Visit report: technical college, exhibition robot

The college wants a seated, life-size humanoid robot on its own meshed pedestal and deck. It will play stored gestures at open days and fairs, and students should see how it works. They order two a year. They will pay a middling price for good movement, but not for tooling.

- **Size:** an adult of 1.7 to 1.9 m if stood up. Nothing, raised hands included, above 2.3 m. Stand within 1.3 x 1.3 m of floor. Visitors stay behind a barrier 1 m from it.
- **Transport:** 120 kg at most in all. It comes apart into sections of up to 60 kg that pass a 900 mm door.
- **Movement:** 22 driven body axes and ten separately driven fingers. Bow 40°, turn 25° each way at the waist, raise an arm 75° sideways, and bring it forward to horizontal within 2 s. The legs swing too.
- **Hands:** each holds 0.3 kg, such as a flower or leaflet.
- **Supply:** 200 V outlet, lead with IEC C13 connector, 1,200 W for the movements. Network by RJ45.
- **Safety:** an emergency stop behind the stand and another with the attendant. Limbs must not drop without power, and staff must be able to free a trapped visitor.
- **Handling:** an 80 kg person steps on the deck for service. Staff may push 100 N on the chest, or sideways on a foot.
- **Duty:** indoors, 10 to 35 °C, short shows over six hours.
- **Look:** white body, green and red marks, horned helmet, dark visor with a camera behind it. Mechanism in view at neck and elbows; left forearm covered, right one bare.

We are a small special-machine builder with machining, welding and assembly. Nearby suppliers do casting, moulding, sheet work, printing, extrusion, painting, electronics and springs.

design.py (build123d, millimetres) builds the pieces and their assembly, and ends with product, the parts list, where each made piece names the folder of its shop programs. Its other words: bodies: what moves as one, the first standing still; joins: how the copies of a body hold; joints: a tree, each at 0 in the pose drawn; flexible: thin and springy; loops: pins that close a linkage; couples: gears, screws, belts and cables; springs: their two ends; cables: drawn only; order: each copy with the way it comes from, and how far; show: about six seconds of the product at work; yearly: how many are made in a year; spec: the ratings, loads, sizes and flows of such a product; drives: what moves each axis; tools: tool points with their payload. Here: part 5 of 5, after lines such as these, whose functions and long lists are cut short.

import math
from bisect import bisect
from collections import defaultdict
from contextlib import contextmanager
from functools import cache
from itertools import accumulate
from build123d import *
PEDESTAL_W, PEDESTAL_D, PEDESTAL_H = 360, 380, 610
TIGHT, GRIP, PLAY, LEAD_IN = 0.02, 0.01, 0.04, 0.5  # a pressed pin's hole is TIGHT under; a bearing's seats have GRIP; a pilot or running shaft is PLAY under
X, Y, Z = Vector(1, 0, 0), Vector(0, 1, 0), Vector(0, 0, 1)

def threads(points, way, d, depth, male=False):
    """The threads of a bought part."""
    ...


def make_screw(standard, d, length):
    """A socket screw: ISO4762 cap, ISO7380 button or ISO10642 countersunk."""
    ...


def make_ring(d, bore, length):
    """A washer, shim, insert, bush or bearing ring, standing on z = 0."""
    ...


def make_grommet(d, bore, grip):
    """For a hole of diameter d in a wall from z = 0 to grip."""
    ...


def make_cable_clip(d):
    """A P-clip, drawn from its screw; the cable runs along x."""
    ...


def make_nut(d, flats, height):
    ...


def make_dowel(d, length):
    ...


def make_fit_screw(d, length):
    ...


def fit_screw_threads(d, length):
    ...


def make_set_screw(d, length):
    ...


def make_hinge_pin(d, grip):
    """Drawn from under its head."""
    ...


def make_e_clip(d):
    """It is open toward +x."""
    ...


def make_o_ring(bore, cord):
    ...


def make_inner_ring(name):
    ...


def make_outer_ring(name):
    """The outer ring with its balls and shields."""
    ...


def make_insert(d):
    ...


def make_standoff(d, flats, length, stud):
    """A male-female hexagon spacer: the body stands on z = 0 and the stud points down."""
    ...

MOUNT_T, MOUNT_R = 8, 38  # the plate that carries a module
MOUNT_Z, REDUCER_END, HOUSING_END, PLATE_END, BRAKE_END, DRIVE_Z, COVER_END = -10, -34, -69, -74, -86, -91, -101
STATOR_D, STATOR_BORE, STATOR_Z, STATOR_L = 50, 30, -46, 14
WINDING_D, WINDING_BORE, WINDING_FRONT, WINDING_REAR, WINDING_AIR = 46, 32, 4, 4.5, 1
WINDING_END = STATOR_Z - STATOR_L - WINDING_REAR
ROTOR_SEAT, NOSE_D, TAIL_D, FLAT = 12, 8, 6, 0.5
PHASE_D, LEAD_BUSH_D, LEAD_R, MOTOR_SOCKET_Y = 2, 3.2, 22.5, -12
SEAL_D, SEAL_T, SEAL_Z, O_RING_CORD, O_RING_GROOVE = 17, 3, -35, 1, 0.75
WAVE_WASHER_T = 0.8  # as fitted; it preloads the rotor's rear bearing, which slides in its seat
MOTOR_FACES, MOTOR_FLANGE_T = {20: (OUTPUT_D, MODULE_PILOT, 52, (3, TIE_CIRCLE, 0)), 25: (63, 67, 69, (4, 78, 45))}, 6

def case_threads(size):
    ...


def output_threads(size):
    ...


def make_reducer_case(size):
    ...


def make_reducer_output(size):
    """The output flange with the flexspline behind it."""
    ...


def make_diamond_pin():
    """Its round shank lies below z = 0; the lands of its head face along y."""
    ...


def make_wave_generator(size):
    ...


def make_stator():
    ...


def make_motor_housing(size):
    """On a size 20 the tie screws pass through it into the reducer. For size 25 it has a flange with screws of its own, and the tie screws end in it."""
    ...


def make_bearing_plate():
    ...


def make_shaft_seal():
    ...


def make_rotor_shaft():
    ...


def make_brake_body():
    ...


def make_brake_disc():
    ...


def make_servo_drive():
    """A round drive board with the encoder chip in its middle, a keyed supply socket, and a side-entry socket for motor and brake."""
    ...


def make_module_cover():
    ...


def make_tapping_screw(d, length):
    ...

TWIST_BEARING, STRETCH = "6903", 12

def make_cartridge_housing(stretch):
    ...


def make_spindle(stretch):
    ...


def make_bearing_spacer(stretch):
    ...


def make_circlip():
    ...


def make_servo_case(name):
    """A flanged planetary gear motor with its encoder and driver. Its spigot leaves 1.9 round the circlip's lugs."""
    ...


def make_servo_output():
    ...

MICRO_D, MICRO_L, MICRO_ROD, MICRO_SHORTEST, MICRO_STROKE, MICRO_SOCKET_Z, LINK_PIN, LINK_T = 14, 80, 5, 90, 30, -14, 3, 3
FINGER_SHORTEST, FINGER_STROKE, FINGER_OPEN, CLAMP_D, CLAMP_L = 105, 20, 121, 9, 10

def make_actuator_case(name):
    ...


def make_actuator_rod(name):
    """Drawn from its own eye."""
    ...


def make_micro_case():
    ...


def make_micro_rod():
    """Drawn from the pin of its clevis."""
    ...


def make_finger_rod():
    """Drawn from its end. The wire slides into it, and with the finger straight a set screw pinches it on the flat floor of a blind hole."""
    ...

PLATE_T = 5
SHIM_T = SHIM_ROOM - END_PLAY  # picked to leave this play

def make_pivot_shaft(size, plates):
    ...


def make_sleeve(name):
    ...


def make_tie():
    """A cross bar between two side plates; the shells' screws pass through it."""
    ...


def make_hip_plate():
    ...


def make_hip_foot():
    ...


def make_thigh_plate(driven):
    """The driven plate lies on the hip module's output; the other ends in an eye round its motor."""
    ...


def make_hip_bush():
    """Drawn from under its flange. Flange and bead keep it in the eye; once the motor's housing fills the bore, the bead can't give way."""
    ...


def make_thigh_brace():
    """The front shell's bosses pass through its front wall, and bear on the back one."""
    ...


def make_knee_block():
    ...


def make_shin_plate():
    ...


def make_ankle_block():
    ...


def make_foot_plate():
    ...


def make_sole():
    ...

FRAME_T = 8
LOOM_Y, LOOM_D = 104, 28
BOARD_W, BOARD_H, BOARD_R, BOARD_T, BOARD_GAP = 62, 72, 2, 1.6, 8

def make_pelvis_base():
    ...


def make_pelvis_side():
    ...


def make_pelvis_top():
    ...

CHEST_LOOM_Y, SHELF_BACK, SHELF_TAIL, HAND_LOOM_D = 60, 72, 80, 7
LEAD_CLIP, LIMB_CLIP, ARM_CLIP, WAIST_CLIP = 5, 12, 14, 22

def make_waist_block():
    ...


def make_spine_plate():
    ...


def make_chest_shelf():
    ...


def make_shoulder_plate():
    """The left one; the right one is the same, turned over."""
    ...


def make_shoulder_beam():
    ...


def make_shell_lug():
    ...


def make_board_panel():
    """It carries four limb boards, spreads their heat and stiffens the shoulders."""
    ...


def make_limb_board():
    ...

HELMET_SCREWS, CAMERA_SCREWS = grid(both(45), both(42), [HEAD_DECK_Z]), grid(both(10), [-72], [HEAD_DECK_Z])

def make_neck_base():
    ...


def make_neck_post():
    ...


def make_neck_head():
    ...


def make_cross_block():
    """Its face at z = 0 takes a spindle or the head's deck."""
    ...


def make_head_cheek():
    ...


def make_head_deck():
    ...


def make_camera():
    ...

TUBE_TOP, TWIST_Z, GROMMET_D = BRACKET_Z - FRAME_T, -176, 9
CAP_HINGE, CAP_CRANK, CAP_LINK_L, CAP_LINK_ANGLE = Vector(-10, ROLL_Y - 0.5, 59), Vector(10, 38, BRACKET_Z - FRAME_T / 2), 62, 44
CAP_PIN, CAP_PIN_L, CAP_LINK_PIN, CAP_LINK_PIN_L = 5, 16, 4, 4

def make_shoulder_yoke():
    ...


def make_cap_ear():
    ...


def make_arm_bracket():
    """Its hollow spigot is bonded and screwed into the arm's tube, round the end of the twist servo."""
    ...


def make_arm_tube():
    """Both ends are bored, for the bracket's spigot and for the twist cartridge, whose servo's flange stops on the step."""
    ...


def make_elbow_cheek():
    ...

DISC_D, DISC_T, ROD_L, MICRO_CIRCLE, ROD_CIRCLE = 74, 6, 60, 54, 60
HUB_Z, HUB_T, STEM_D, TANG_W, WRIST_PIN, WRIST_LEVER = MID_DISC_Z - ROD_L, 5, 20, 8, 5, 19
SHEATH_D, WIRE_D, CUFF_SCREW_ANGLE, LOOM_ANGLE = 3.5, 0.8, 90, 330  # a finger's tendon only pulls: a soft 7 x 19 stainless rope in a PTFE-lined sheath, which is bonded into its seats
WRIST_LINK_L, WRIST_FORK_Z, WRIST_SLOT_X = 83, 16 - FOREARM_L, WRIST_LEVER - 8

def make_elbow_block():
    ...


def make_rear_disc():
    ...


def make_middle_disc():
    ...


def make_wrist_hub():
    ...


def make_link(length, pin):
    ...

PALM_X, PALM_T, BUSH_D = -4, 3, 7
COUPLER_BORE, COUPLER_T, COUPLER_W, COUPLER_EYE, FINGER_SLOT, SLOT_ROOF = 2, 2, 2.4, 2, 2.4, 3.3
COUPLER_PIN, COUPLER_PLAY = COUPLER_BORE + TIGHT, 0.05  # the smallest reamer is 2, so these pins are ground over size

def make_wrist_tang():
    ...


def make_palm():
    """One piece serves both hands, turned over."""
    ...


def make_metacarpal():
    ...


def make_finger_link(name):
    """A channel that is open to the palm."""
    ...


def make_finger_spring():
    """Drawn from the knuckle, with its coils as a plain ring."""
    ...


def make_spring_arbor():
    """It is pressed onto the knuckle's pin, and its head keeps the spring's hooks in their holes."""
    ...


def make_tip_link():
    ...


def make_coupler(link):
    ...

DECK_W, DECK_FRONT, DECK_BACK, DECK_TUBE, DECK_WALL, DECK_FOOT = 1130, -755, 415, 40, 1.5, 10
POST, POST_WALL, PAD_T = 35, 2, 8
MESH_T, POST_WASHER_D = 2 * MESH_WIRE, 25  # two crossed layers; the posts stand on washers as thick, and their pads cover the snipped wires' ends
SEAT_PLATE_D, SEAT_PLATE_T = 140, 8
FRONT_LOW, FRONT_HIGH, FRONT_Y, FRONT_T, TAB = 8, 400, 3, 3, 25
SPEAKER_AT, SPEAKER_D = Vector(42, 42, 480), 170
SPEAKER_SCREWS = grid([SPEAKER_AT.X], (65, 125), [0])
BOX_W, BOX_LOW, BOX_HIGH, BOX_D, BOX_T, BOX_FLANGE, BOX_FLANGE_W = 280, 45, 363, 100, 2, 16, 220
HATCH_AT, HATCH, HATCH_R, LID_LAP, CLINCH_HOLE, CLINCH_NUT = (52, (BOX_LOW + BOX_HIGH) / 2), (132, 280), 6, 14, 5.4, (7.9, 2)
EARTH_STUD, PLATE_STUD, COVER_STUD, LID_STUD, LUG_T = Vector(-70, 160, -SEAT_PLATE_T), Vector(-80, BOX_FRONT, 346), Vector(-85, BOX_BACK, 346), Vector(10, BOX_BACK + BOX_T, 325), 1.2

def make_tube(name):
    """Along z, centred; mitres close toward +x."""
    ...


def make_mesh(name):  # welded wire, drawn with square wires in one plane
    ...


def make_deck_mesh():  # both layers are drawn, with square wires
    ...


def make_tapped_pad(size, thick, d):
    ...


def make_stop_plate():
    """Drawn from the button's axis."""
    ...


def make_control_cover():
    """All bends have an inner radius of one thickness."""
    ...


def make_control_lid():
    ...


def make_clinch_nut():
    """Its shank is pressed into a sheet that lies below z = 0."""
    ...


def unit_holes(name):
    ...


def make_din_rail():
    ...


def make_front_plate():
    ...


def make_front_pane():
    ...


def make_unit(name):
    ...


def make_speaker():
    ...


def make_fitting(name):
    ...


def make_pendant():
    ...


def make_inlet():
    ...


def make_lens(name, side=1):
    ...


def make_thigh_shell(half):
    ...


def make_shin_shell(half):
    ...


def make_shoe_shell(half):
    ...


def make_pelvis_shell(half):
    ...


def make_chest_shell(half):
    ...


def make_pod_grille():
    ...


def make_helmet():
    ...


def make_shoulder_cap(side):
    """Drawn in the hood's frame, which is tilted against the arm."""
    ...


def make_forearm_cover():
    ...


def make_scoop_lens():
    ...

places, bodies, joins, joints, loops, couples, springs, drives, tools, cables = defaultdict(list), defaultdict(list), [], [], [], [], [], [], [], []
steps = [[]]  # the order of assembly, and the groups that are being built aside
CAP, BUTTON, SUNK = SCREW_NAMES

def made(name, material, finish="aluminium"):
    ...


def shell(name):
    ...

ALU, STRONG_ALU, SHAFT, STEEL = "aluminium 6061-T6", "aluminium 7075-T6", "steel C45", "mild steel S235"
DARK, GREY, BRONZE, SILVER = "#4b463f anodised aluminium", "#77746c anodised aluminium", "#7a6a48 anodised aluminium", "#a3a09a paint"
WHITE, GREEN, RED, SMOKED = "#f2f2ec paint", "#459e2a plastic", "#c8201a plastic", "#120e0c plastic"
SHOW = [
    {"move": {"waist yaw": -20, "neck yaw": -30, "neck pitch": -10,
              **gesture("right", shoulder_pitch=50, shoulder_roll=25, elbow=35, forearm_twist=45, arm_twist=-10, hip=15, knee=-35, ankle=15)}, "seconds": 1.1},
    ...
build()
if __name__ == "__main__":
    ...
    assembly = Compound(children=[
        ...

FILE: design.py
        *[at * make_stop_plate() for at in places["Stop plate"]],  # Stop plate
        *[at * make_tube("Pedestal post") for at in places["Pedestal post"]],  # Pedestal post
        *[at * make_tapped_pad(POST, PAD_T, 8) for at in places["Post pad"]],  # Post pad
        *[at * make_tapped_pad(TAB, PLATE_T, 5) for at in places["Plate tab"]],  # Plate tab
        *[at * make_front_plate() for at in places["Front plate"]],  # Front plate
        *[at * make_front_pane() for at in places["Front pane"]],  # Front pane
        *[at * make_control_cover() for at in places["Control cover"]],  # Control cover
        *[at * make_control_lid() for at in places["Control lid"]],  # Control lid
        *[at * make_pelvis_base() for at in places["Pelvis base"]],  # Pelvis base
        *[at * make_pelvis_side() for at in places["Pelvis side"]],  # Pelvis side
        *[at * make_limb_board() for at in places["Limb board"]],  # Limb board
        *[at * make_pelvis_top() for at in places["Pelvis top"]],  # Pelvis top
        *[at * make_motor_housing(20) for at in places["Motor housing"]],  # Motor housing
        *[at * make_motor_housing(25) for at in places["Waist motor housing"]],  # Waist motor housing
        *[at * make_rotor_shaft() for at in places["Rotor shaft"]],  # Rotor shaft
        *[at * make_bearing_plate() for at in places["Bearing plate"]],  # Bearing plate
        *[at * make_module_cover() for at in places["Module cover"]],  # Module cover
        *[at * make_foot_plate() for at in places["Foot plate"]],  # Foot plate
        *[at * make_ankle_block() for at in places["Ankle block"]],  # Ankle block
        *[at * make_sole() for at in places["Sole"]],  # Sole
        *[at * make_pivot_shaft("Large", PLATE_T) for at in places["Large pivot shaft"]],  # Large pivot shaft
        *[at * make_shin_plate() for at in places["Shin plate"]],  # Shin plate
        *[at * make_tie() for at in places["Tie"]],  # Tie
        *[at * make_knee_block() for at in places["Knee block"]],  # Knee block
        *[at * make_sleeve("Ankle sleeve") for at in places["Ankle sleeve"]],  # Ankle sleeve
        *[at * make_thigh_plate(True) for at in places["Driven thigh plate"]],  # Driven thigh plate
        *[at * make_thigh_plate(False) for at in places["Thigh plate"]],  # Thigh plate
        *[at * make_thigh_brace() for at in places["Thigh brace"]],  # Thigh brace
        *[at * make_hip_bush() for at in places["Hip bush"]],  # Hip bush
        *[at * make_sleeve("Large sleeve") for at in places["Large sleeve"]],  # Large sleeve
        *[at * make_hip_plate() for at in places["Hip plate"]],  # Hip plate
        *[at * make_shoe_shell("front") for at in places["Toe shell"]],  # Toe shell
        *[at * make_lens("Toe lens") for at in places["Toe lens"]],  # Toe lens
        *[at * make_shoe_shell("back") for at in places["Heel shell"]],  # Heel shell
        *[at * make_thigh_shell("front") for at in places["Thigh shell front"]],  # Thigh shell front
        *[at * make_lens("Hip lens", 1) for at in places["Left hip lens"]],  # Left hip lens
        *[at * make_lens("Hip lens", -1) for at in places["Right hip lens"]],  # Right hip lens
        *[at * make_thigh_shell("back") for at in places["Thigh shell back"]],  # Thigh shell back
        *[at * make_shin_shell("front") for at in places["Shin shell front"]],  # Shin shell front
        *[at * make_lens("Shin lens") for at in places["Shin lens"]],  # Shin lens
        *[at * make_lens("Knee lens", 1) for at in places["Left knee lens"]],  # Left knee lens
        *[at * make_lens("Knee lens", -1) for at in places["Right knee lens"]],  # Right knee lens
        *[at * make_shin_shell("back") for at in places["Shin shell back"]],  # Shin shell back
        *[at * make_hip_foot() for at in places["Hip foot"]],  # Hip foot
        *[at * make_pelvis_shell("back") for at in places["Pelvis shell back"]],  # Pelvis shell back
        *[at * make_pelvis_shell("front") for at in places["Pelvis shell front"]],  # Pelvis shell front
        *[at * make_lens("Belt lens") for at in places["Belt lens"]],  # Belt lens
        *[at * make_lens("Flank lens", 1) for at in places["Left flank lens"]],  # Left flank lens
        *[at * make_lens("Flank lens", -1) for at in places["Right flank lens"]],  # Right flank lens
        *[at * make_waist_block() for at in places["Waist block"]],  # Waist block
        *[at * make_pivot_shaft("Large", FRAME_T) for at in places["Waist pivot shaft"]],  # Waist pivot shaft
        *[at * make_spine_plate() for at in places["Spine plate"]],  # Spine plate
        *[at * make_chest_shelf() for at in places["Chest shelf"]],  # Chest shelf
        *[at * make_shoulder_plate() for at in places["Shoulder plate"]],  # Shoulder plate
        *[at * make_cartridge_housing(0) for at in places["Cartridge housing"]],  # Cartridge housing
        *[at * make_bearing_spacer(0) for at in places["Bearing spacer"]],  # Bearing spacer
        *[at * make_spindle(0) for at in places["Spindle"]],  # Spindle
        *[at * make_cartridge_housing(STRETCH) for at in places["Long cartridge housing"]],  # Long cartridge housing
        *[at * make_bearing_spacer(STRETCH) for at in places["Long bearing spacer"]],  # Long bearing spacer
        *[at * make_spindle(STRETCH) for at in places["Long spindle"]],  # Long spindle
        *[at * make_shoulder_beam() for at in places["Shoulder beam"]],  # Shoulder beam
        *[at * make_shell_lug() for at in places["Shell lug"]],  # Shell lug
        *[at * make_board_panel() for at in places["Board panel"]],  # Board panel
        *[at * make_shoulder_yoke() for at in places["Shoulder yoke"]],  # Shoulder yoke
        *[at * make_elbow_cheek() for at in places["Elbow cheek"]],  # Elbow cheek
        *[at * make_rear_disc() for at in places["Rear disc"]],  # Rear disc
        *[at * make_middle_disc() for at in places["Middle disc"]],  # Middle disc
        *[at * make_wrist_hub() for at in places["Wrist hub"]],  # Wrist hub
        *[at * make_wrist_tang() for at in places["Wrist tang"]],  # Wrist tang
        *[at * make_link(WRIST_LINK_L, LINK_PIN) for at in places["Wrist link"]],  # Wrist link
        *[at * make_palm() for at in places["Palm"]],  # Palm
        *[at * make_metacarpal() for at in places["Metacarpal"]],  # Metacarpal
        *[at * make_finger_link("Middle link") for at in places["Middle link"]],  # Middle link
        *[at * make_tip_link() for at in places["Tip link"]],  # Tip link
        *[at * make_coupler("Middle link") for at in places["Middle coupler"]],  # Middle coupler
        *[at * make_finger_link("Proximal link") for at in places["Proximal link"]],  # Proximal link
        *[at * make_coupler("Proximal link") for at in places["Proximal coupler"]],  # Proximal coupler
        *[at * make_finger_spring() for at in places["Finger spring"]],  # Finger spring
        *[at * make_spring_arbor() for at in places["Spring arbor"]],  # Spring arbor
        *[at * make_elbow_block() for at in places["Elbow block"]],  # Elbow block
        *[at * make_pivot_shaft("Small", PLATE_T) for at in places["Small pivot shaft"]],  # Small pivot shaft
        *[at * make_sleeve("Small sleeve") for at in places["Small sleeve"]],  # Small sleeve
        *[at * make_arm_tube() for at in places["Arm tube"]],  # Arm tube
        *[at * make_arm_bracket() for at in places["Arm bracket"]],  # Arm bracket
        *[at * make_cross_block() for at in places["Cross block"]],  # Cross block

        *[at * make_cap_ear() for at in places["Cap ear"]],  # Cap ear
        *[at * make_link(CAP_LINK_L, CAP_LINK_PIN) for at in places["Cap link"]],  # Cap link
        *[at * make_shoulder_cap(1) for at in places["Left shoulder cap"]],  # Left shoulder cap
        *[at * make_lens("Cap lens", 1) for at in places["Left cap lens"]],  # Left cap lens
        *[at * make_forearm_cover() for at in places["Forearm cover"]],  # Forearm cover
        *[at * make_scoop_lens() for at in places["Scoop lens"]],  # Scoop lens
        *[at * make_lens("Cuff lens") for at in places["Cuff lens"]],  # Cuff lens
        *[at * make_shoulder_cap(-1) for at in places["Right shoulder cap"]],  # Right shoulder cap
        *[at * make_lens("Cap lens", -1) for at in places["Right cap lens"]],  # Right cap lens
        *[at * make_neck_base() for at in places["Neck base"]],  # Neck base
        *[at * make_neck_post() for at in places["Neck post"]],  # Neck post
        *[at * make_neck_head() for at in places["Neck head"]],  # Neck head
        *[at * make_head_cheek() for at in places["Head cheek"]],  # Head cheek
        *[at * make_head_deck() for at in places["Head deck"]],  # Head deck
        *[at * make_chest_shell("back") for at in places["Chest shell back"]],  # Chest shell back
        *[at * make_chest_shell("front") for at in places["Chest shell front"]],  # Chest shell front
        *[at * make_lens("Heart lens") for at in places["Heart lens"]],  # Heart lens
        *[at * make_lens("Bar lens") for at in places["Bar lens"]],  # Bar lens
        *[at * make_lens("Collar lens", 1) for at in places["Left collar lens"]],  # Left collar lens
        *[at * make_lens("Collar lens", -1) for at in places["Right collar lens"]],  # Right collar lens
        *[at * make_lens("Breast lens", 1) for at in places["Left breast lens"]],  # Left breast lens
        *[at * make_lens("Breast lens", -1) for at in places["Right breast lens"]],  # Right breast lens
        *[at * make_pod_grille() for at in places["Pod grille"]],  # Pod grille
        *[at * make_helmet() for at in places["Helmet"]],  # Helmet
        *[at * make_lens("Visor") for at in places["Visor"]],  # Visor
        *[at * make_lens("Chin plate") for at in places["Chin plate"]],  # Chin plate
        *[at * make_lens("Brow lens") for at in places["Brow lens"]],  # Brow lens
        *[at * make_lens("Cheek lens", 1) for at in places["Left cheek lens"]],  # Left cheek lens
        *[at * make_lens("Cheek lens", -1) for at in places["Right cheek lens"]],  # Right cheek lens
        *[at * make_mesh("Deck end mesh") for at in places["Deck end mesh"]],  # Deck end mesh
        *[at * make_mesh("Deck side mesh") for at in places["Deck side mesh"]],  # Deck side mesh
        *[at * make_ring(36, 0, DECK_FOOT) for at in places["Deck foot"]],  # Deck foot
        *[at * make_deck_mesh() for at in places["Deck mesh"]],  # Deck mesh
        *[at * make_ring(POST_WASHER_D, 10.5, MESH_T) for at in places["Post washer"]],  # Post washer
        *[at * make_mesh("Pedestal side mesh") for at in places["Pedestal side mesh"]],  # Pedestal side mesh
        *[at * make_mesh("Pedestal top mesh") for at in places["Pedestal top mesh"]],  # Pedestal top mesh
        *[at * make_mesh("Pedestal front mesh") for at in places["Pedestal front mesh"]],  # Pedestal front mesh
        *[at * make_speaker() for at in places["Loudspeaker"]],  # Loudspeaker
        *[at * make_fitting("Stop button") for at in places["Stop button"]],  # Stop button
        *[at * make_pendant() for at in places["Stop pendant"]],  # Stop pendant
        *[at * make_fitting("Network socket") for at in places["Network socket"]],  # Network socket
        *[at * make_fitting("Loom socket") for at in places["Loom socket"]],  # Loom socket
        *[at * make_fitting("Signal socket") for at in places["Signal socket"]],  # Signal socket
        *[at * make_inlet() for at in places["Mains inlet"]],  # Mains inlet
        *[at * make_ring(9, 4.3, LUG_T) for at in places["Earth lug"]],  # Earth lug
        *[at * make_din_rail() for at in places["DIN rail"]],  # DIN rail
        *[at * make_nut(4, 7, 3.2) for at in places["Nut M4"]],  # Nut M4
        *[at * make_clinch_nut() for at in places["Clinch nut M4"]],  # Clinch nut M4
        *[at * make_unit("Fuse block") for at in places["Fuse block"]],  # Fuse block
        *[at * make_unit("Logic fuse") for at in places["Logic fuse"]],  # Logic fuse
        *[at * make_unit("Contactor") for at in places["Contactor"]],  # Contactor
        *[at * make_unit("Safety relay") for at in places["Safety relay"]],  # Safety relay
        *[at * make_unit("Power supply") for at in places["Power supply"]],  # Power supply
        *[at * make_unit("Main controller") for at in places["Main controller"]],  # Main controller
        *[at * make_standoff(3, 5.5, BOARD_GAP, 6) for at in places["Board spacer"]],  # Board spacer
        *[at * make_grommet(LOOM_D, LOOM_D - 2.5, MOUNT_T) for at in places["Loom grommet"]],  # Loom grommet
        *[at * make_stator() for at in places["Motor stator"]],  # Motor stator
        *[at * make_outer_ring("6800") for at in places["Bearing 6800 outer ring"]],  # Bearing 6800 outer ring
        *[at * make_inner_ring("6800") for at in places["Bearing 6800 inner ring"]],  # Bearing 6800 inner ring
        *[at * make_ring(STATOR_BORE - 1, ROTOR_SEAT, STATOR_L - 2) for at in places["Motor rotor"]],  # Motor rotor
        *[at * make_ring(18.8, 16, WAVE_WASHER_T) for at in places["Wave washer"]],  # Wave washer
        *[at * make_ring(LEAD_BUSH_D - PLAY, PHASE_D + 0.2, WINDING_END - WINDING_AIR - PLATE_END) for at in places["Lead bush"]],  # Lead bush
        *[at * make_shaft_seal() for at in places["Shaft seal"]],  # Shaft seal
        *[at * make_o_ring(MOTOR_FACES[20][2], O_RING_CORD) for at in places["Reducer O-ring"]],  # Reducer O-ring
        *[at * make_o_ring(MOTOR_FACES[25][2], O_RING_CORD) for at in places["Waist reducer O-ring"]],  # Waist reducer O-ring
        *[at * make_reducer_case(20) for at in places["Reducer 100 case"]],  # Reducer 100 case
        *[at * make_reducer_output(20) for at in places["Reducer 100 output"]],  # Reducer 100 output
        *[at * make_wave_generator(20) for at in places["Reducer 100 wave generator"]],  # Reducer 100 wave generator
        *[at * make_brake_body() for at in places["Brake body"]],  # Brake body
        *[at * make_brake_disc() for at in places["Brake disc"]],  # Brake disc
        *[at * make_ring(6, 0, 2.5) for at in places["Encoder magnet"]],  # Encoder magnet
        *[at * make_servo_drive() for at in places["Servo drive"]],  # Servo drive
        *[at * make_tapping_screw(2.2, 6.5) for at in places["Tapping screw 2.2x6.5"]],  # Tapping screw 2.2x6.5
        *[at * make_outer_ring("F6902") for at in places["Bearing F6902 outer ring"]],  # Bearing F6902 outer ring
        *[at * make_inner_ring("F6902") for at in places["Bearing F6902 inner ring"]],  # Bearing F6902 inner ring
        *[at * make_ring(19, 15.1, SHIM_T) for at in places["Large shim"]],  # Large shim
        *[at * make_ring(24, 8.4, 2) for at in places["Large washer"]],  # Large washer
        *[at * make_actuator_case("Small actuator") for at in places["Small actuator case"]],  # Small actuator case
        *[at * make_actuator_rod("Small actuator") for at in places["Small actuator rod"]],  # Small actuator rod
        *[at * make_actuator_case("Large actuator") for at in places["Large actuator case"]],  # Large actuator case
        *[at * make_actuator_rod("Large actuator") for at in places["Large actuator rod"]],  # Large actuator rod
        *[at * make_reducer_case(20) for at in places["Reducer 160 case"]],  # Reducer 160 case
        *[at * make_reducer_output(20) for at in places["Reducer 160 output"]],  # Reducer 160 output
        *[at * make_wave_generator(20) for at in places["Reducer 160 wave generator"]],  # Reducer 160 wave generator
        *[at * make_reducer_case(25) for at in places["Waist reducer case"]],  # Waist reducer case
        *[at * make_reducer_output(25) for at in places["Waist reducer output"]],  # Waist reducer output
        *[at * make_wave_generator(25) for at in places["Waist reducer wave generator"]],  # Waist reducer wave generator
        *[at * make_insert(4) for at in places["Insert M4"]],  # Insert M4
        *[at * make_insert(3) for at in places["Insert M3"]],  # Insert M3
        *[at * make_outer_ring("6903") for at in places["Bearing 6903 outer ring"]],  # Bearing 6903 outer ring
        *[at * make_inner_ring("6903") for at in places["Bearing 6903 inner ring"]],  # Bearing 6903 inner ring
        *[at * make_circlip() for at in places["Circlip 17"]],  # Circlip 17
        *[at * make_servo_case("Small servo") for at in places["Small servo case"]],  # Small servo case
        *[at * make_servo_output() for at in places["Small servo output"]],  # Small servo output
        *[at * make_cable_clip(LEAD_CLIP) for at in places["Cable clip 5"]],  # Cable clip 5
        *[at * make_cable_clip(LIMB_CLIP) for at in places["Cable clip 12"]],  # Cable clip 12
        *[at * make_cable_clip(ARM_CLIP) for at in places["Cable clip 14"]],  # Cable clip 14
        *[at * make_cable_clip(WAIST_CLIP) for at in places["Cable clip 22"]],  # Cable clip 22
        *[at * make_grommet(GROMMET_D, HAND_LOOM_D + 0.2, DISC_T) for at in places["Disc grommet"]],  # Disc grommet
        *[at * make_micro_case() for at in places["Micro actuator case"]],  # Micro actuator case
        *[at * make_micro_rod() for at in places["Micro actuator rod"]],  # Micro actuator rod
        *[at * make_micro_case() for at in places["Finger actuator case"]],  # Finger actuator case
        *[at * make_finger_rod() for at in places["Finger actuator rod"]],  # Finger actuator rod
        *[at * make_set_screw(3, 3) for at in places["Set screw M3x3"]],  # Set screw M3x3
        *[at * make_standoff(4, 7, ROD_L, DISC_T) for at in places["Rear spacer"]],  # Rear spacer
        *[at * make_standoff(4, 7, ROD_L, 12) for at in places["Forearm spacer"]],  # Forearm spacer
        *[at * make_ring(BUSH_D, WRIST_PIN + PLAY, TANG_W) for at in places["Wrist bush"]],  # Wrist bush
        *[at * make_ring(2 * COUPLER_EYE, COUPLER_BORE + 0.1, COUPLER_T) for at in places["Wire eye"]],  # Wire eye
        *[at * make_outer_ring("F6801") for at in places["Bearing F6801 outer ring"]],  # Bearing F6801 outer ring
        *[at * make_inner_ring("F6801") for at in places["Bearing F6801 inner ring"]],  # Bearing F6801 inner ring
        *[at * make_ring(14.8, 12.1, SHIM_T) for at in places["Small shim"]],  # Small shim
        *[at * make_ring(18, 6.4, 1.6) for at in places["Small washer"]],  # Small washer
        *[at * make_servo_case("Arm servo") for at in places["Arm servo case"]],  # Arm servo case
        *[at * make_servo_output() for at in places["Arm servo output"]],  # Arm servo output
        *[at * make_camera() for at in places["Camera"]],  # Camera
        *[at * make_actuator_case("Neck actuator") for at in places["Neck actuator case"]],  # Neck actuator case
        *[at * make_actuator_rod("Neck actuator") for at in places["Neck actuator rod"]],  # Neck actuator rod
        *[at * make_screw(BUTTON, 3, 6) for at in places["Button screw M3x6"]],  # Button screw M3x6
        *[at * make_screw(BUTTON, 3, 8) for at in places["Button screw M3x8"]],  # Button screw M3x8
        *[at * make_screw(BUTTON, 3, 10) for at in places["Button screw M3x10"]],  # Button screw M3x10
        *[at * make_screw(BUTTON, 3, 12) for at in places["Button screw M3x12"]],  # Button screw M3x12
        *[at * make_screw(BUTTON, 4, 6) for at in places["Button screw M4x6"]],  # Button screw M4x6
        *[at * make_screw(BUTTON, 4, 8) for at in places["Button screw M4x8"]],  # Button screw M4x8
        *[at * make_screw(BUTTON, 4, 12) for at in places["Button screw M4x12"]],  # Button screw M4x12
        *[at * make_screw(BUTTON, 4, 16) for at in places["Button screw M4x16"]],  # Button screw M4x16
        *[at * make_screw(BUTTON, 5, 10) for at in places["Button screw M5x10"]],  # Button screw M5x10
        *[at * make_screw(BUTTON, 5, 16) for at in places["Button screw M5x16"]],  # Button screw M5x16
        *[at * make_screw(BUTTON, 6, 12) for at in places["Button screw M6x12"]],  # Button screw M6x12
        *[at * make_screw(CAP, 2.5, 8) for at in places["Cap screw M2.5x8"]],  # Cap screw M2.5x8
        *[at * make_screw(CAP, 3, 8) for at in places["Cap screw M3x8"]],  # Cap screw M3x8
        *[at * make_screw(CAP, 3, 10) for at in places["Cap screw M3x10"]],  # Cap screw M3x10
        *[at * make_screw(CAP, 3, 12) for at in places["Cap screw M3x12"]],  # Cap screw M3x12
        *[at * make_screw(CAP, 3, 16) for at in places["Cap screw M3x16"]],  # Cap screw M3x16
        *[at * make_screw(CAP, 3, 20) for at in places["Cap screw M3x20"]],  # Cap screw M3x20
        *[at * make_screw(CAP, 3, 45) for at in places["Cap screw M3x45"]],  # Cap screw M3x45
        *[at * make_screw(CAP, 4, 8) for at in places["Cap screw M4x8"]],  # Cap screw M4x8
        *[at * make_screw(CAP, 4, 10) for at in places["Cap screw M4x10"]],  # Cap screw M4x10
        *[at * make_screw(CAP, 4, 12) for at in places["Cap screw M4x12"]],  # Cap screw M4x12
        *[at * make_screw(CAP, 4, 14) for at in places["Cap screw M4x14"]],  # Cap screw M4x14
        *[at * make_screw(CAP, 4, 16) for at in places["Cap screw M4x16"]],  # Cap screw M4x16
        *[at * make_screw(CAP, 4, 20) for at in places["Cap screw M4x20"]],  # Cap screw M4x20
        *[at * make_screw(CAP, 4, 25) for at in places["Cap screw M4x25"]],  # Cap screw M4x25
        *[at * make_screw(CAP, 5, 16) for at in places["Cap screw M5x16"]],  # Cap screw M5x16
        *[at * make_screw(CAP, 5, 20) for at in places["Cap screw M5x20"]],  # Cap screw M5x20
        *[at * make_screw(CAP, 6, 20) for at in places["Cap screw M6x20"]],  # Cap screw M6x20
        *[at * make_screw(CAP, 8, 16) for at in places["Cap screw M8x16"]],  # Cap screw M8x16
        *[at * make_screw(CAP, 8, 20) for at in places["Cap screw M8x20"]],  # Cap screw M8x20
        *[at * make_screw(CAP, 8, 35) for at in places["Cap screw M8x35"]],  # Cap screw M8x35
        *[at * make_screw(SUNK, 4, 8) for at in places["Countersunk screw M4x8"]],  # Countersunk screw M4x8
        *[at * make_screw(SUNK, 4, 10) for at in places["Countersunk screw M4x10"]],  # Countersunk screw M4x10
        *[at * make_screw(SUNK, 4, 12) for at in places["Countersunk screw M4x12"]],  # Countersunk screw M4x12
        *[at * make_screw(SUNK, 4, 16) for at in places["Countersunk screw M4x16"]],  # Countersunk screw M4x16
        *[at * make_screw(SUNK, 4, 20) for at in places["Countersunk screw M4x20"]],  # Countersunk screw M4x20
        *[at * make_screw(SUNK, 5, 16) for at in places["Countersunk screw M5x16"]],  # Countersunk screw M5x16
        *[at * make_dowel(COUPLER_PIN, 6) for at in places["Dowel 2.02x6"]],  # Dowel 2.02x6
        *[at * make_dowel(COUPLER_PIN, 12) for at in places["Dowel 2.02x12"]],  # Dowel 2.02x12
        *[at * make_dowel(2.5, 12) for at in places["Dowel 2.5x12"]],  # Dowel 2.5x12
        *[at * make_dowel(2.5, 20) for at in places["Dowel 2.5x20"]],  # Dowel 2.5x20
        *[at * make_dowel(3, 8) for at in places["Dowel 3x8"]],  # Dowel 3x8
        *[at * make_diamond_pin() for at in places["Diamond pin 3x10"]],  # Diamond pin 3x10
        *[at * make_dowel(5, 18) for at in places["Dowel 5x18"]],  # Dowel 5x18
        *[at * make_dowel(5, 40) for at in places["Dowel 5x40"]],  # Dowel 5x40
        *[at * make_dowel(6, 28) for at in places["Dowel 6x28"]],  # Dowel 6x28
        *[at * make_hinge_pin(6, 20) for at in places["Hinge pin 6x20"]],  # Hinge pin 6x20
        *[at * make_hinge_pin(6, 56) for at in places["Hinge pin 6x56"]],  # Hinge pin 6x56
        *[at * make_hinge_pin(6, 74) for at in places["Hinge pin 6x74"]],  # Hinge pin 6x74
        *[at * make_hinge_pin(10, 55) for at in places["Hinge pin 10x55"]],  # Hinge pin 10x55
        *[at * make_hinge_pin(10, 74) for at in places["Hinge pin 10x74"]],  # Hinge pin 10x74
        *[at * make_hinge_pin(10, 80) for at in places["Hinge pin 10x80"]],  # Hinge pin 10x80
        *[at * make_e_clip(6) for at in places["E-clip 5"]],  # E-clip 5
        *[at * make_e_clip(10) for at in places["E-clip 8"]],  # E-clip 8
        *[at * make_fit_screw(4, 4) for at in places["Shoulder screw 4x4"]],  # Shoulder screw 4x4
        *[at * make_fit_screw(5, 16) for at in places["Shoulder screw 5x16"]],  # Shoulder screw 5x16
        *[at * make_fit_screw(10, 35) for at in places["Shoulder screw 10x35"]],  # Shoulder screw 10x35
        *[at * make_nut(8, 13, 9.2) for at in places["Lock nut M8"]],  # Lock nut M8
    ])

product = {
    "name": "Exhibition humanoid robot",
    "yearly": 2,
    "pieces": {
        "Deck end rail": made("Deck end rail", STEEL, SILVER),
        "Deck side rail": made("Deck side rail", STEEL, SILVER),
        "Deck leg": made("Deck leg", STEEL, SILVER),
        "Deck bearer": made("Deck bearer", STEEL, SILVER),
        "Mirror": made("Mirror", "aluminium 5052-H32", "polished aluminium"),
        "Pedestal end rail": made("Pedestal end rail", STEEL, SILVER),
        "Pedestal side rail": made("Pedestal side rail", STEEL, SILVER),
        "Pedestal cross rail": made("Pedestal cross rail", STEEL, SILVER),
        "Seat plate": made("Seat plate", STEEL, SILVER),
        "Stop plate": made("Stop plate", STEEL, "#e8c21a paint"),
        "Pedestal post": made("Pedestal post", STEEL, SILVER),
        "Post pad": made("Post pad", STEEL, SILVER),
        "Plate tab": made("Plate tab", STEEL, SILVER),
        "Front plate": made("Front plate", "aluminium 5052-H32", "#85878a paint"),
        "Front pane": made("Front pane", "acrylic", "#5c5e60 plastic"),
        "Control cover": made("Control cover", "aluminium 5052-H32", "#85878a paint"),
        "Control lid": made("Control lid", "aluminium 5052-H32", "#85878a paint"),
        "Pelvis base": made("Pelvis base", ALU),
        "Pelvis side": made("Pelvis side", ALU, DARK),
        "Limb board": made("Limb board", "FR4", "green plastic"),
        "Pelvis top": made("Pelvis top", ALU, DARK),
        "Motor housing": made("Motor housing", ALU),
        "Waist motor housing": made("Waist motor housing", ALU),
        "Rotor shaft": made("Rotor shaft", SHAFT, "steel"),
        "Bearing plate": made("Bearing plate", ALU),
        "Module cover": made("Module cover", "PA12", "black plastic"),
        "Foot plate": made("Foot plate", ALU),
        "Ankle block": made("Ankle block", ALU),
        "Sole": made("Sole", "rubber", "black rubber"),
        "Large pivot shaft": made("Large pivot shaft", SHAFT, "steel"),
        "Shin plate": made("Shin plate", ALU),
        "Tie": made("Tie", ALU),
        "Knee block": made("Knee block", ALU, DARK),
        "Ankle sleeve": made("Ankle sleeve", "acetal (POM)", "white plastic"),
        "Driven thigh plate": made("Driven thigh plate", STRONG_ALU, GREY),
        "Thigh plate": made("Thigh plate", STRONG_ALU, GREY),
        "Thigh brace": made("Thigh brace", ALU),
        "Hip bush": made("Hip bush", "acetal (POM)", "white plastic"),
        "Large sleeve": made("Large sleeve", "acetal (POM)", "white plastic"),
        "Hip plate": made("Hip plate", ALU),
        "Toe shell": shell("Toe shell"),
        "Toe lens": made("Toe lens", "resin", RED),
        "Heel shell": shell("Heel shell"),
        "Thigh shell front": shell("Thigh shell front"),
        "Left hip lens": made("Left hip lens", "resin", GREEN),
        "Right hip lens": made("Right hip lens", "resin", GREEN),
        "Thigh shell back": shell("Thigh shell back"),
        "Shin shell front": shell("Shin shell front"),
        "Shin lens": made("Shin lens", "resin", GREEN),
        "Left knee lens": made("Left knee lens", "resin", GREEN),
        "Right knee lens": made("Right knee lens", "resin", GREEN),
        "Shin shell back": shell("Shin shell back"),
        "Hip foot": made("Hip foot", ALU),
        "Pelvis shell back": shell("Pelvis shell back"),
        "Pelvis shell front": shell("Pelvis shell front"),
        "Belt lens": made("Belt lens", "resin", RED),
        "Left flank lens": made("Left flank lens", "resin", GREEN),
        "Right flank lens": made("Right flank lens", "resin", GREEN),
        "Waist block": made("Waist block", ALU),
        "Waist pivot shaft": made("Waist pivot shaft", SHAFT, "steel"),
        "Spine plate": made("Spine plate", ALU, DARK),
        "Chest shelf": made("Chest shelf", ALU),
        "Shoulder plate": made("Shoulder plate", ALU),
        "Cartridge housing": made("Cartridge housing", ALU),
        "Bearing spacer": made("Bearing spacer", ALU),
        "Spindle": made("Spindle", SHAFT, "steel"),
        "Long cartridge housing": made("Long cartridge housing", ALU),
        "Long bearing spacer": made("Long bearing spacer", ALU),
        "Long spindle": made("Long spindle", SHAFT, "steel"),
        "Shoulder beam": made("Shoulder beam", ALU),
        "Shell lug": made("Shell lug", ALU),
        "Board panel": made("Board panel", ALU),
        "Shoulder yoke": made("Shoulder yoke", ALU),
        "Elbow cheek": made("Elbow cheek", ALU, DARK),
        "Rear disc": made("Rear disc", ALU),
        "Middle disc": made("Middle disc", ALU),
        "Wrist hub": made("Wrist hub", ALU),
        "Wrist tang": made("Wrist tang", STRONG_ALU),
        "Wrist link": made("Wrist link", "phosphor bronze", "bronze"),
        "Palm": made("Palm", STRONG_ALU),
        "Metacarpal": made("Metacarpal", STRONG_ALU, DARK),
        "Middle link": made("Middle link", STRONG_ALU, DARK),
        "Tip link": made("Tip link", STRONG_ALU, DARK),
        "Middle coupler": made("Middle coupler", "phosphor bronze", "bronze"),
        "Proximal link": made("Proximal link", STRONG_ALU, DARK),
        "Proximal coupler": made("Proximal coupler", "phosphor bronze", "bronze"),
        "Finger spring": made("Finger spring", "spring steel", "blackened steel"),
        "Spring arbor": made("Spring arbor", "phosphor bronze", "bronze"),
        "Elbow block": made("Elbow block", ALU, DARK),
        "Small pivot shaft": made("Small pivot shaft", SHAFT, "steel"),
        "Small sleeve": made("Small sleeve", "acetal (POM)", "white plastic"),
        "Arm tube": made("Arm tube", ALU),
        "Arm bracket": made("Arm bracket", ALU),
        "Cross block": made("Cross block", ALU, DARK),
        "Cap ear": made("Cap ear", ALU, DARK),
        "Cap link": made("Cap link", "phosphor bronze", "bronze"),
        "Left shoulder cap": shell("Left shoulder cap"),
        "Left cap lens": made("Left cap lens", "resin", GREEN),
        "Forearm cover": shell("Forearm cover"),
        "Scoop lens": made("Scoop lens", "resin", GREEN),
        "Cuff lens": made("Cuff lens", "resin", GREEN),
        "Right shoulder cap": shell("Right shoulder cap"),
        "Right cap lens": made("Right cap lens", "resin", GREEN),
        "Neck base": made("Neck base", ALU, DARK),
        "Neck post": made("Neck post", ALU, BRONZE),
        "Neck head": made("Neck head", ALU),
        "Head cheek": made("Head cheek", ALU),
        "Head deck": made("Head deck", ALU),
        "Chest shell back": shell("Chest shell back"),
        "Chest shell front": shell("Chest shell front"),
        "Heart lens": made("Heart lens", "resin", RED),
        "Bar lens": made("Bar lens", "resin", GREEN),
        "Left collar lens": made("Left collar lens", "resin", GREEN),
        "Right collar lens": made("Right collar lens", "resin", GREEN),
        "Left breast lens": made("Left breast lens", "resin", GREEN),
        "Right breast lens": made("Right breast lens", "resin", GREEN),
        "Pod grille": made("Pod grille", "resin", GREEN),
        "Helmet": shell("Helmet"),
        "Visor": made("Visor", "resin", SMOKED),
        "Chin plate": made("Chin plate", "PA12", WHITE),
        "Brow lens": made("Brow lens", "resin", RED),
        "Left cheek lens": made("Left cheek lens", "resin", GREEN),
        "Right cheek lens": made("Right cheek lens", "resin", GREEN),
        "Deck end mesh": {"bought": "welded steel wire mesh 35 x 35 x 2.5, cut to size: deck end mesh", "grams": 680, "finish": "#9a9a96 paint", "material": "mild steel S235"},
        "Deck side mesh": {"bought": "welded steel wire mesh 35 x 35 x 2.5, cut to size: deck side mesh", "grams": 700, "finish": "#9a9a96 paint", "material": "mild steel S235"},
        "Deck foot": {"bought": "self-adhesive rubber foot 36 x 10", "grams": 12, "finish": "black rubber", "material": "rubber"},
        "Deck mesh": {"bought": "welded steel wire mesh 35 x 35 x 2.5, cut to size: deck mesh", "grams": 2700, "finish": "#9a9a96 paint", "material": "mild steel S235"},
        "Post washer": {"bought": "heavy washer 10.5 x 25 x 5", "grams": 16, "finish": "zinc steel"},
        "Pedestal side mesh": {"bought": "welded steel wire mesh 35 x 35 x 2.5, cut to size: pedestal side mesh", "grams": 440, "finish": "#9a9a96 paint", "material": "mild steel S235"},
        "Pedestal top mesh": {"bought": "welded steel wire mesh 35 x 35 x 2.5, cut to size: pedestal top mesh", "grams": 100, "finish": "#9a9a96 paint", "material": "mild steel S235"},
        "Pedestal front mesh": {"bought": "welded steel wire mesh 35 x 35 x 2.5, cut to size: pedestal front mesh", "grams": 130, "finish": "#9a9a96 paint", "material": "mild steel S235"},
        "Loudspeaker": {"bought": "loudspeaker 8 ohm 15 W in a round case with bracket", "grams": 900, "finish": "black plastic", "threads": threads([(0, p.Y - SPEAKER_AT.Y, PEDESTAL_H - SEAT_PLATE_T - SPEAKER_AT.Z) for p in SPEAKER_SCREWS], -Z, 5, 11)},
        "Stop button": {"bought": "latching emergency stop button 22 mm, two break contacts, with clamp nut", "grams": 60, "finish": "red plastic"},
        "Stop pendant": {"bought": "hand-held stop switch: latching emergency stop with two break contacts, reset button, five-way selector and hold-to-run button, 24 V 2 A, 5 m lead", "grams": 420, "finish": "yellow plastic"},
        "Network socket": {"bought": "RJ45 panel socket with clamp nut", "grams": 20, "finish": "black plastic"},
        "Loom socket": {"bought": "keyed panel socket, 2 x 30 A and 3 signal pins, with clamp nut", "grams": 22, "finish": "black plastic"},
        "Signal socket": {"bought": "keyed M12 panel socket, 12 pins of 1.5 A, with clamp nut", "grams": 12, "finish": "black plastic"},
        "Mains inlet": {"bought": "IEC 60320 C14 inlet with two-pole switch, 10 A fuses and insulating boot, clip-in", "grams": 30, "finish": "black plastic"},
        "Earth lug": {"bought": "earth ring lug M4 with serrated lock washer", "grams": 0.5, "finish": "brass"},
        "DIN rail": {"bought": "top hat rail EN 60715 35 x 7.5, 140 long", "grams": 48, "finish": "zinc steel"},
        "Nut M4": {"bought": "ISO4032 M4"},
        "Clinch nut M4": {"bought": "self-clinching nut M4 for 2 mm sheet", "grams": 0.8, "finish": "zinc steel", "threads": threads([Z * CLINCH_NUT[1]], -Z, 4, CLINCH_NUT[1] + BOX_T - 0.1)},
        "Fuse block": {"bought": "terminal block 24 V 80 A with five 25 A fuses, five through terminals and a five-port CAN repeater hub, each port terminated", "grams": 200, "finish": "grey plastic"},
        "Logic fuse": {"bought": "two-level fuse terminal 24 V with a 2 A fuse", "grams": 25, "finish": "grey plastic"},
        "Contactor": {"bought": "contactor 24 V coil, 63 A DC, with mirror contact", "grams": 340, "finish": "grey plastic"},
        "Safety relay": {"bought": "two-channel safety relay 24 V with manual reset", "grams": 180, "finish": "yellow plastic"},
        "Power supply": {"bought": "enclosed fanless power supply 200-240 V AC to 24 V 1200 W, limited at 52 A, with terminal cover", "grams": 2000, "finish": "zinc steel", "threads": threads(unit_holes("Power supply"), Y, 4, 7)},
        "Main controller": {"bought": "motion controller 24 V 10 W with CAN, Ethernet, a USB host port 5 V 0.5 A and audio amplifier", "grams": 300, "finish": "black paint", "threads": threads(unit_holes("Main controller"), Y, 4, 7)},
        "Board spacer": {"bought": "hexagon spacer M3 x 8, male-female", "grams": 1.5, "finish": "brass", "threads": threads([Z * 0], -Z, 3, 6, True) + threads([Z * BOARD_GAP], -Z, 3, 6)},
        "Loom grommet": {"bought": "rubber grommet for a 28 mm hole", "grams": 1.5, "finish": "black rubber", "material": "rubber"},
        "Motor stator": {"bought": "frameless brushless motor 50, stack 14, 22.5 over its end turns, 24 V 75 W, 0.4 N m rated", "grams": 105, "finish": "copper"},
        "Bearing 6800 outer ring": {"bought": "BEARING 6800"},
        "Bearing 6800 inner ring": {"bought": "BEARING 6800"},
        "Motor rotor": {"bought": "frameless brushless motor 50, stack 14, 22.5 over its end turns, 24 V 75 W, 0.4 N m rated", "grams": 45, "finish": "steel"},
        "Wave washer": {"bought": "wave spring washer 16 x 18.8, free height 1.5, 20 N", "grams": 0.2, "finish": "blackened steel", "material": "spring steel", "flexible": True},
        "Lead bush": {"bought": "nylon grommet bush for 2 mm wire, 3.2 mm hole", "grams": 0.04, "finish": "black plastic"},
        "Shaft seal": {"bought": "rotary shaft seal 10 x 17 x 3, NBR", "grams": 1, "finish": "black rubber", "material": "rubber NBR"},
        "Reducer O-ring": {"bought": "ORING 52x1", "material": "rubber NBR"},
        "Waist reducer O-ring": {"bought": "ORING 69x1", "material": "rubber NBR"},
        "Reducer 100 case": {"bought": "strain wave reducer unit size 20, 100:1, with crossed roller bearing and seal", "grams": 400, "finish": "steel", "threads": case_threads(20)},
        "Reducer 100 output": {"bought": "strain wave reducer unit size 20, 100:1, with crossed roller bearing and seal", "grams": 180, "finish": "steel", "threads": output_threads(20)},
        "Reducer 100 wave generator": {"bought": "strain wave reducer unit size 20, 100:1, with crossed roller bearing and seal", "grams": 70, "finish": "steel"},
        "Brake body": {"bought": "spring-applied brake 24 V 4 W, 0.4 N m", "grams": 85, "finish": "blackened steel"},
        "Brake disc": {"bought": "spring-applied brake 24 V 4 W, 0.4 N m", "grams": 8, "finish": "steel"},
        "Encoder magnet": {"bought": "MAGNET 6x2.5"},
        "Servo drive": {"bought": "servo drive board 24 V 10 A with absolute multi-turn encoder, brake output, 24 V brake release input and CAN", "grams": 22, "finish": "green plastic"},
        "Tapping screw 2.2x6.5": {"bought": "TAPPING 2.2x6.5"},
        "Bearing F6902 outer ring": {"bought": "flanged ball bearing F6902ZZ 15 x 28 x 7", "grams": 13, "finish": "steel"},
        "Bearing F6902 inner ring": {"bought": "flanged ball bearing F6902ZZ 15 x 28 x 7", "grams": 6, "finish": "steel"},
        "Large shim": {"bought": "shim washer 15 x 19 x 0.9", "grams": 1, "finish": "steel"},
        "Large washer": {"bought": "washer ISO 7093 M8", "grams": 6, "finish": "#6b5a45 paint"},
        "Small actuator case": {"bought": "ball screw servo actuator 24 V 30 W + 4 W brake, 450 N rated, 900 N peak, 42 mm/s, stroke 45, with spring-applied brake and its 24 V release input, end stops and absolute encoder", "grams": 180, "finish": "#4a4238 paint"},
        "Small actuator rod": {"bought": "ball screw servo actuator 24 V 30 W + 4 W brake, 450 N rated, 900 N peak, 42 mm/s, stroke 45, with spring-applied brake and its 24 V release input, end stops and absolute encoder", "grams": 28, "finish": "chrome"},
        "Large actuator case": {"bought": "ball screw servo actuator 24 V 100 W + 4 W brake, 1500 N rated, 3000 N peak, 45 mm/s, stroke 75, with spring-applied brake and its 24 V release input, end stops and absolute encoder", "grams": 780, "finish": "#4a4238 paint"},
        "Large actuator rod": {"bought": "ball screw servo actuator 24 V 100 W + 4 W brake, 1500 N rated, 3000 N peak, 45 mm/s, stroke 75, with spring-applied brake and its 24 V release input, end stops and absolute encoder", "grams": 160, "finish": "chrome"},
        "Reducer 160 case": {"bought": "strain wave reducer unit size 20, 160:1, with crossed roller bearing and seal", "grams": 400, "finish": "steel", "threads": case_threads(20)},
        "Reducer 160 output": {"bought": "strain wave reducer unit size 20, 160:1, with crossed roller bearing and seal", "grams": 180, "finish": "steel", "threads": output_threads(20)},
        "Reducer 160 wave generator": {"bought": "strain wave reducer unit size 20, 160:1, with crossed roller bearing and seal", "grams": 70, "finish": "steel"},
        "Waist reducer case": {"bought": "strain wave reducer unit size 25, 100:1, with crossed roller bearing and seal", "grams": 680, "finish": "steel", "threads": case_threads(25)},
        "Waist reducer output": {"bought": "strain wave reducer unit size 25, 100:1, with crossed roller bearing and seal", "grams": 350, "finish": "steel", "threads": output_threads(25)},
        "Waist reducer wave generator": {"bought": "strain wave reducer unit size 25, 100:1, with crossed roller bearing and seal", "grams": 130, "finish": "steel"},
        "Insert M4": {"bought": "INSERT M4x8"},
        "Insert M3": {"bought": "INSERT M3x5"},
        "Bearing 6903 outer ring": {"bought": "BEARING 6903"},
        "Bearing 6903 inner ring": {"bought": "BEARING 6903"},
        "Circlip 17": {"bought": "circlip DIN 471 17 x 1", "grams": 1, "finish": "blackened steel", "material": "spring steel", "flexible": True},
        "Small servo case": {"bought": "planetary gear bus servo 32, 12 V 12 W, 200:1, absolute encoder", "grams": 150, "finish": "blackened steel"},
        "Small servo output": {"bought": "planetary gear bus servo 32, 12 V 12 W, 200:1, absolute encoder", "grams": 10, "finish": "steel"},
        "Cable clip 5": {"bought": "nylon P-clip cable clamp for 5 mm", "grams": 1, "finish": "black plastic"},
        "Cable clip 12": {"bought": "nylon P-clip cable clamp for 12 mm", "grams": 2, "finish": "black plastic"},
        "Cable clip 14": {"bought": "nylon P-clip cable clamp for 14 mm", "grams": 2, "finish": "black plastic"},
        "Cable clip 22": {"bought": "nylon P-clip cable clamp for 22 mm", "grams": 3, "finish": "black plastic"},
        "Disc grommet": {"bought": "slit rubber grommet for 7 mm cable, 9 mm hole", "grams": 0.3, "finish": "black rubber", "material": "rubber"},
        "Micro actuator case": {"bought": "micro lead screw servo actuator 12 V 10 W, 90 N rated, 150 N peak, 38 mm/s, stroke 30, holds 60 N unpowered and runs back unharmed above that, with end stops and position sensor", "grams": 34, "finish": "#4a4238 paint", "threads": threads([Z * 0], -Z, 3, 6)},
        "Micro actuator rod": {"bought": "micro lead screw servo actuator 12 V 10 W, 90 N rated, 150 N peak, 38 mm/s, stroke 30, holds 60 N unpowered and runs back unharmed above that, with end stops and position sensor", "grams": 8, "finish": "chrome"},
        "Finger actuator case": {"bought": "micro lead screw servo actuator, self-locking, 12 V 6 W, 100 N rated, 150 N peak, 18 mm/s, stroke 20, with a set screw and anvil for a wire in its end, end stops and position sensor", "grams": 32, "finish": "#4a4238 paint", "threads": threads([Z * 0], -Z, 3, 6)},
        "Finger actuator rod": {"bought": "micro lead screw servo actuator, self-locking, 12 V 6 W, 100 N rated, 150 N peak, 18 mm/s, stroke 20, with a set screw and anvil for a wire in its end, end stops and position sensor", "grams": 10, "finish": "chrome", "threads": threads([(CLAMP_D / 2, 0, CLAMP_L / 2)], -X, 3, (CLAMP_D + WIRE_D) / 2)},
        "Set screw M3x3": {"bought": "ISO4026 M3x3"},
        "Rear spacer": {"bought": "hexagon spacer M4 x 60, male-female, 6 mm stud, aluminium", "grams": 7, "finish": "aluminium", "threads": threads([Z * 0], -Z, 4, DISC_T, True) + threads([Z * ROD_L], -Z, 4, 8)},
        "Forearm spacer": {"bought": "hexagon spacer M4 x 60, male-female, aluminium", "grams": 7, "finish": "aluminium", "threads": threads([Z * 0], -Z, 4, 12, True) + threads([Z * ROD_L], -Z, 4, 8)},
        "Wrist bush": {"bought": "sintered bronze bush 5 x 7 x 8", "grams": 1, "finish": "bronze"},
        "Wire eye": {"bought": "swaged eye end for 0.8 mm wire rope, 2.1 bore", "grams": 0.2, "finish": "stainless steel"},
        "Bearing F6801 outer ring": {"bought": "flanged ball bearing F6801ZZ 12 x 21 x 5", "grams": 5, "finish": "steel"},
        "Bearing F6801 inner ring": {"bought": "flanged ball bearing F6801ZZ 12 x 21 x 5", "grams": 2, "finish": "steel"},
        "Small shim": {"bought": "shim washer 12 x 15 x 0.9", "grams": 0.5, "finish": "steel"},
        "Small washer": {"bought": "washer ISO 7093 M6", "grams": 3, "finish": "steel"},
        "Arm servo case": {"bought": "planetary gear servo motor 32, 24 V 30 W, 200:1, with spring-applied brake and its 24 V release input, and absolute encoder", "grams": 310, "finish": "blackened steel"},
        "Arm servo output": {"bought": "planetary gear servo motor 32, 24 V 30 W, 200:1, with spring-applied brake and its 24 V release input, and absolute encoder", "grams": 10, "finish": "steel"},
        "Camera": {"bought": "USB camera 5 V 1 W with lens", "grams": 55, "finish": "black plastic", "threads": threads(CAMERA_SCREWS, -Z, 3, 6)},
        "Neck actuator case": {"bought": "ball screw servo actuator 24 V 30 W + 4 W brake, 300 N rated, 600 N peak, 63 mm/s, stroke 45, with spring-applied brake and its 24 V release input, end stops and absolute encoder", "grams": 180, "finish": "#4a4238 paint"},
        "Neck actuator rod": {"bought": "ball screw servo actuator 24 V 30 W + 4 W brake, 300 N rated, 600 N peak, 63 mm/s, stroke 45, with spring-applied brake and its 24 V release input, end stops and absolute encoder", "grams": 28, "finish": "chrome"},
        "Button screw M3x6": {"bought": "ISO7380 M3x6"},
        "Button screw M3x8": {"bought": "ISO7380 M3x8"},
        "Button screw M3x10": {"bought": "ISO7380 M3x10"},
        "Button screw M3x12": {"bought": "ISO7380 M3x12"},
        "Button screw M4x6": {"bought": "ISO7380 M4x6"},
        "Button screw M4x8": {"bought": "ISO7380 M4x8"},
        "Button screw M4x12": {"bought": "ISO7380 M4x12"},
        "Button screw M4x16": {"bought": "ISO7380 M4x16"},
        "Button screw M5x10": {"bought": "ISO7380 M5x10"},
        "Button screw M5x16": {"bought": "ISO7380 M5x16"},
        "Button screw M6x12": {"bought": "ISO7380 M6x12"},
        "Cap screw M2.5x8": {"bought": "ISO4762 M2.5x8"},
        "Cap screw M3x8": {"bought": "ISO4762 M3x8"},
        "Cap screw M3x10": {"bought": "ISO4762 M3x10"},
        "Cap screw M3x12": {"bought": "ISO4762 M3x12"},
        "Cap screw M3x16": {"bought": "ISO4762 M3x16"},
        "Cap screw M3x20": {"bought": "ISO4762 M3x20"},
        "Cap screw M3x45": {"bought": "ISO4762 M3x45"},
        "Cap screw M4x8": {"bought": "ISO4762 M4x8"},
        "Cap screw M4x10": {"bought": "ISO4762 M4x10"},
        "Cap screw M4x12": {"bought": "ISO4762 M4x12"},
        "Cap screw M4x14": {"bought": "ISO4762 M4x14"},
        "Cap screw M4x16": {"bought": "ISO4762 M4x16"},
        "Cap screw M4x20": {"bought": "ISO4762 M4x20"},
        "Cap screw M4x25": {"bought": "ISO4762 M4x25"},
        "Cap screw M5x16": {"bought": "ISO4762 M5x16"},
        "Cap screw M5x20": {"bought": "ISO4762 M5x20"},
        "Cap screw M6x20": {"bought": "ISO4762 M6x20"},
        "Cap screw M8x16": {"bought": "ISO4762 M8x16"},
        "Cap screw M8x20": {"bought": "ISO4762 M8x20"},
        "Cap screw M8x35": {"bought": "ISO4762 M8x35"},
        "Countersunk screw M4x8": {"bought": "ISO10642 M4x8", "finish": "#85878a paint"},
        "Countersunk screw M4x10": {"bought": "ISO10642 M4x10", "finish": "#85878a paint"},
        "Countersunk screw M4x12": {"bought": "ISO10642 M4x12"},
        "Countersunk screw M4x16": {"bought": "ISO10642 M4x16"},
        "Countersunk screw M4x20": {"bought": "ISO10642 M4x20"},
        "Countersunk screw M5x16": {"bought": "ISO10642 M5x16"},
        "Dowel 2.02x6": {"bought": "hardened precision dowel pin 2.02 x 6", "grams": 0.15, "finish": "steel", "material": "bearing steel 100Cr6"},
        "Dowel 2.02x12": {"bought": "hardened precision dowel pin 2.02 x 12", "grams": 0.3, "finish": "steel", "material": "bearing steel 100Cr6"},

        "Dowel 2.5x12": {"bought": "ISO2338 2.5x12"},
        "Dowel 2.5x20": {"bought": "ISO2338 2.5x20"},
        "Dowel 3x8": {"bought": "ISO2338 3x8"},
        "Diamond pin 3x10": {"bought": "hardened diamond locating pin 3 x 10, press-in shank 5 long, lands 0.5", "grams": 0.4, "finish": "steel", "material": "bearing steel 100Cr6"},
        "Dowel 5x18": {"bought": "ISO2338 5x18"},
        "Dowel 5x40": {"bought": "ISO2338 5x40"},
        "Dowel 6x28": {"bought": "hardened dowel pin DIN 6325 6 m6 x 28", "grams": 6, "finish": "steel", "material": "bearing steel 100Cr6"},
        "Hinge pin 6x20": {"bought": "hardened headed hinge pin 6 g6, grip 20, grooved for a retaining clip", "grams": 6, "finish": "steel", "material": "alloy steel 42CrMo4"},
        "Hinge pin 6x56": {"bought": "hardened headed hinge pin 6 g6, grip 56, grooved for a retaining clip", "grams": 14, "finish": "steel", "material": "alloy steel 42CrMo4"},
        "Hinge pin 6x74": {"bought": "hardened headed hinge pin 6 g6, grip 74, grooved for a retaining clip", "grams": 18, "finish": "steel", "material": "alloy steel 42CrMo4"},
        "Hinge pin 10x55": {"bought": "hardened headed hinge pin 10 g6, grip 55, grooved for a retaining clip", "grams": 37, "finish": "steel", "material": "alloy steel 42CrMo4"},
        "Hinge pin 10x74": {"bought": "hardened headed hinge pin 10 g6, grip 74, grooved for a retaining clip", "grams": 49, "finish": "steel", "material": "alloy steel 42CrMo4"},
        "Hinge pin 10x80": {"bought": "hardened headed hinge pin 10 g6, grip 80, grooved for a retaining clip", "grams": 52, "finish": "steel", "material": "alloy steel 42CrMo4"},
        "E-clip 5": {"bought": "DIN6799 5", "flexible": True},
        "E-clip 8": {"bought": "DIN6799 8", "flexible": True},
        "Shoulder screw 4x4": {"bought": "socket shoulder screw ISO 7379 4 x 4, M3, 12.9", "grams": 1.5, "finish": "blackened steel", "threads": fit_screw_threads(4, 4)},
        "Shoulder screw 5x16": {"bought": "socket shoulder screw ISO 7379 5 x 16, M4, 12.9", "grams": 5, "finish": "blackened steel", "threads": fit_screw_threads(5, 16)},
        "Shoulder screw 10x35": {"bought": "socket shoulder screw ISO 7379 10 x 35, M8, 12.9", "grams": 36, "finish": "blackened steel", "threads": fit_screw_threads(10, 35)},
        "Lock nut M8": {"bought": "ISO7040 M8"},
    },
    "bodies": bodies, "joins": joins, "joints": joints, "loops": loops, "couples": couples, "springs": springs, "drives": drives, "tools": tools,
    # Mains, 200 to 240 V, 6.5 A: switched and fused inlet to the power supply by cores of 1.5 mm2, all under the control cover; earth wires to studs on plate, cover, lid and seat.
    # Those cores are long enough to be joined with the cover 80 off the plate; the tails of all sockets are joined afterwards, through the hatch.
    # Logic, 24 V, 1 A: power supply, 50 mm of lead, the 2 A logic fuse, then main controller, safety relay, its contacts and the contactors' coils; it stays on when a stop button is pressed.
    # Brake release, 24 V, 0.7 A, ahead of the contactors: logic fuse, the pendant's hold-to-run button and its selector, a through terminal, a core of the chosen loom, its boards, each braked drive's release input.
    # So after a stop one limb at a time, or the trunk with the neck, is moved by hand for as long as the button is held, with no power on its motors; a helper bears its weight.
    # Camera, 5 V, 0.2 A: the main controller's USB port, the camera's signal socket, its own lead.
    # Motors, 24 V, 50 A, which is all motors at their rating: power supply, two 63 A contactors in series, fuse block; plus and return are single cores of 10 mm2, and the return is not switched.
    # Five looms of 2.5 mm2, fused at 25 A, plug into the cover and, by plugs of 30 A, into the boards. With all its drives at peak an arm takes 22 A and the left leg 24; the controller keeps the robot's sum under 50.
    # Each board passes 24 V on through four 10 A fuses, plugs of 15 A and leads of 0.75 mm2; a drive's peak is 8.5 A at most. Inside a module each phase has a core of 0.75 mm2.
    # Power plugs have solder cups, which take both sizes of core; CAN and brake release, 0.22 mm2, have a small plug of their own beside each.
    # Each board makes two rails of 12 V, 5 A, and its own 3.3 V, all three from 24 V and each behind its own fuse. The hand's loom has 4 x 0.75 mm2, and the two chains between its actuators 0.5.
    # CAN: each loom is a line of its own from the hub, with 120 ohms at both ends.
    # Both stop buttons, in series, and the pendant's reset: the safety relay's inputs; its two outputs hold the contactors' coils.
    # Without power the brakes close on every axis but forearm twists and neck yaw, which their gears hold, wrists, which their screws hold, and fingers, which their screws keep from opening.
    # Leg boards: hip module, knee and ankle actuators; the left one also the waist's yaw module.
    # Trunk board: waist actuator, and the head board. Head board: nodding actuator; on the first 12 V rail, 1 A, the neck's servo.
    # Arm boards: both shoulder modules, twist servo, elbow actuator. First 12 V rail, 2.5 A and 4 at peak: the forearm's servo and three fingers. Second, 1.8 A and 2.9 at peak: the wrist and two fingers.
    # Every module and servo has its own driver, which reads its encoder and works its brake. Camera, loudspeaker and network: the main controller.
    # The six boards are alike: a socket that its limb doesn't need stays empty. Each cable holds all its cores; they leave the jacket for the last turn into keyed plugs, which are not drawn
    "cables": cables,
    # Every screw in metal goes in with medium threadlocker
    "order": steps[0],
    "show": SHOW,
    "spec": {"grams": 96000, "volts": 200, "watts": 1200},
}
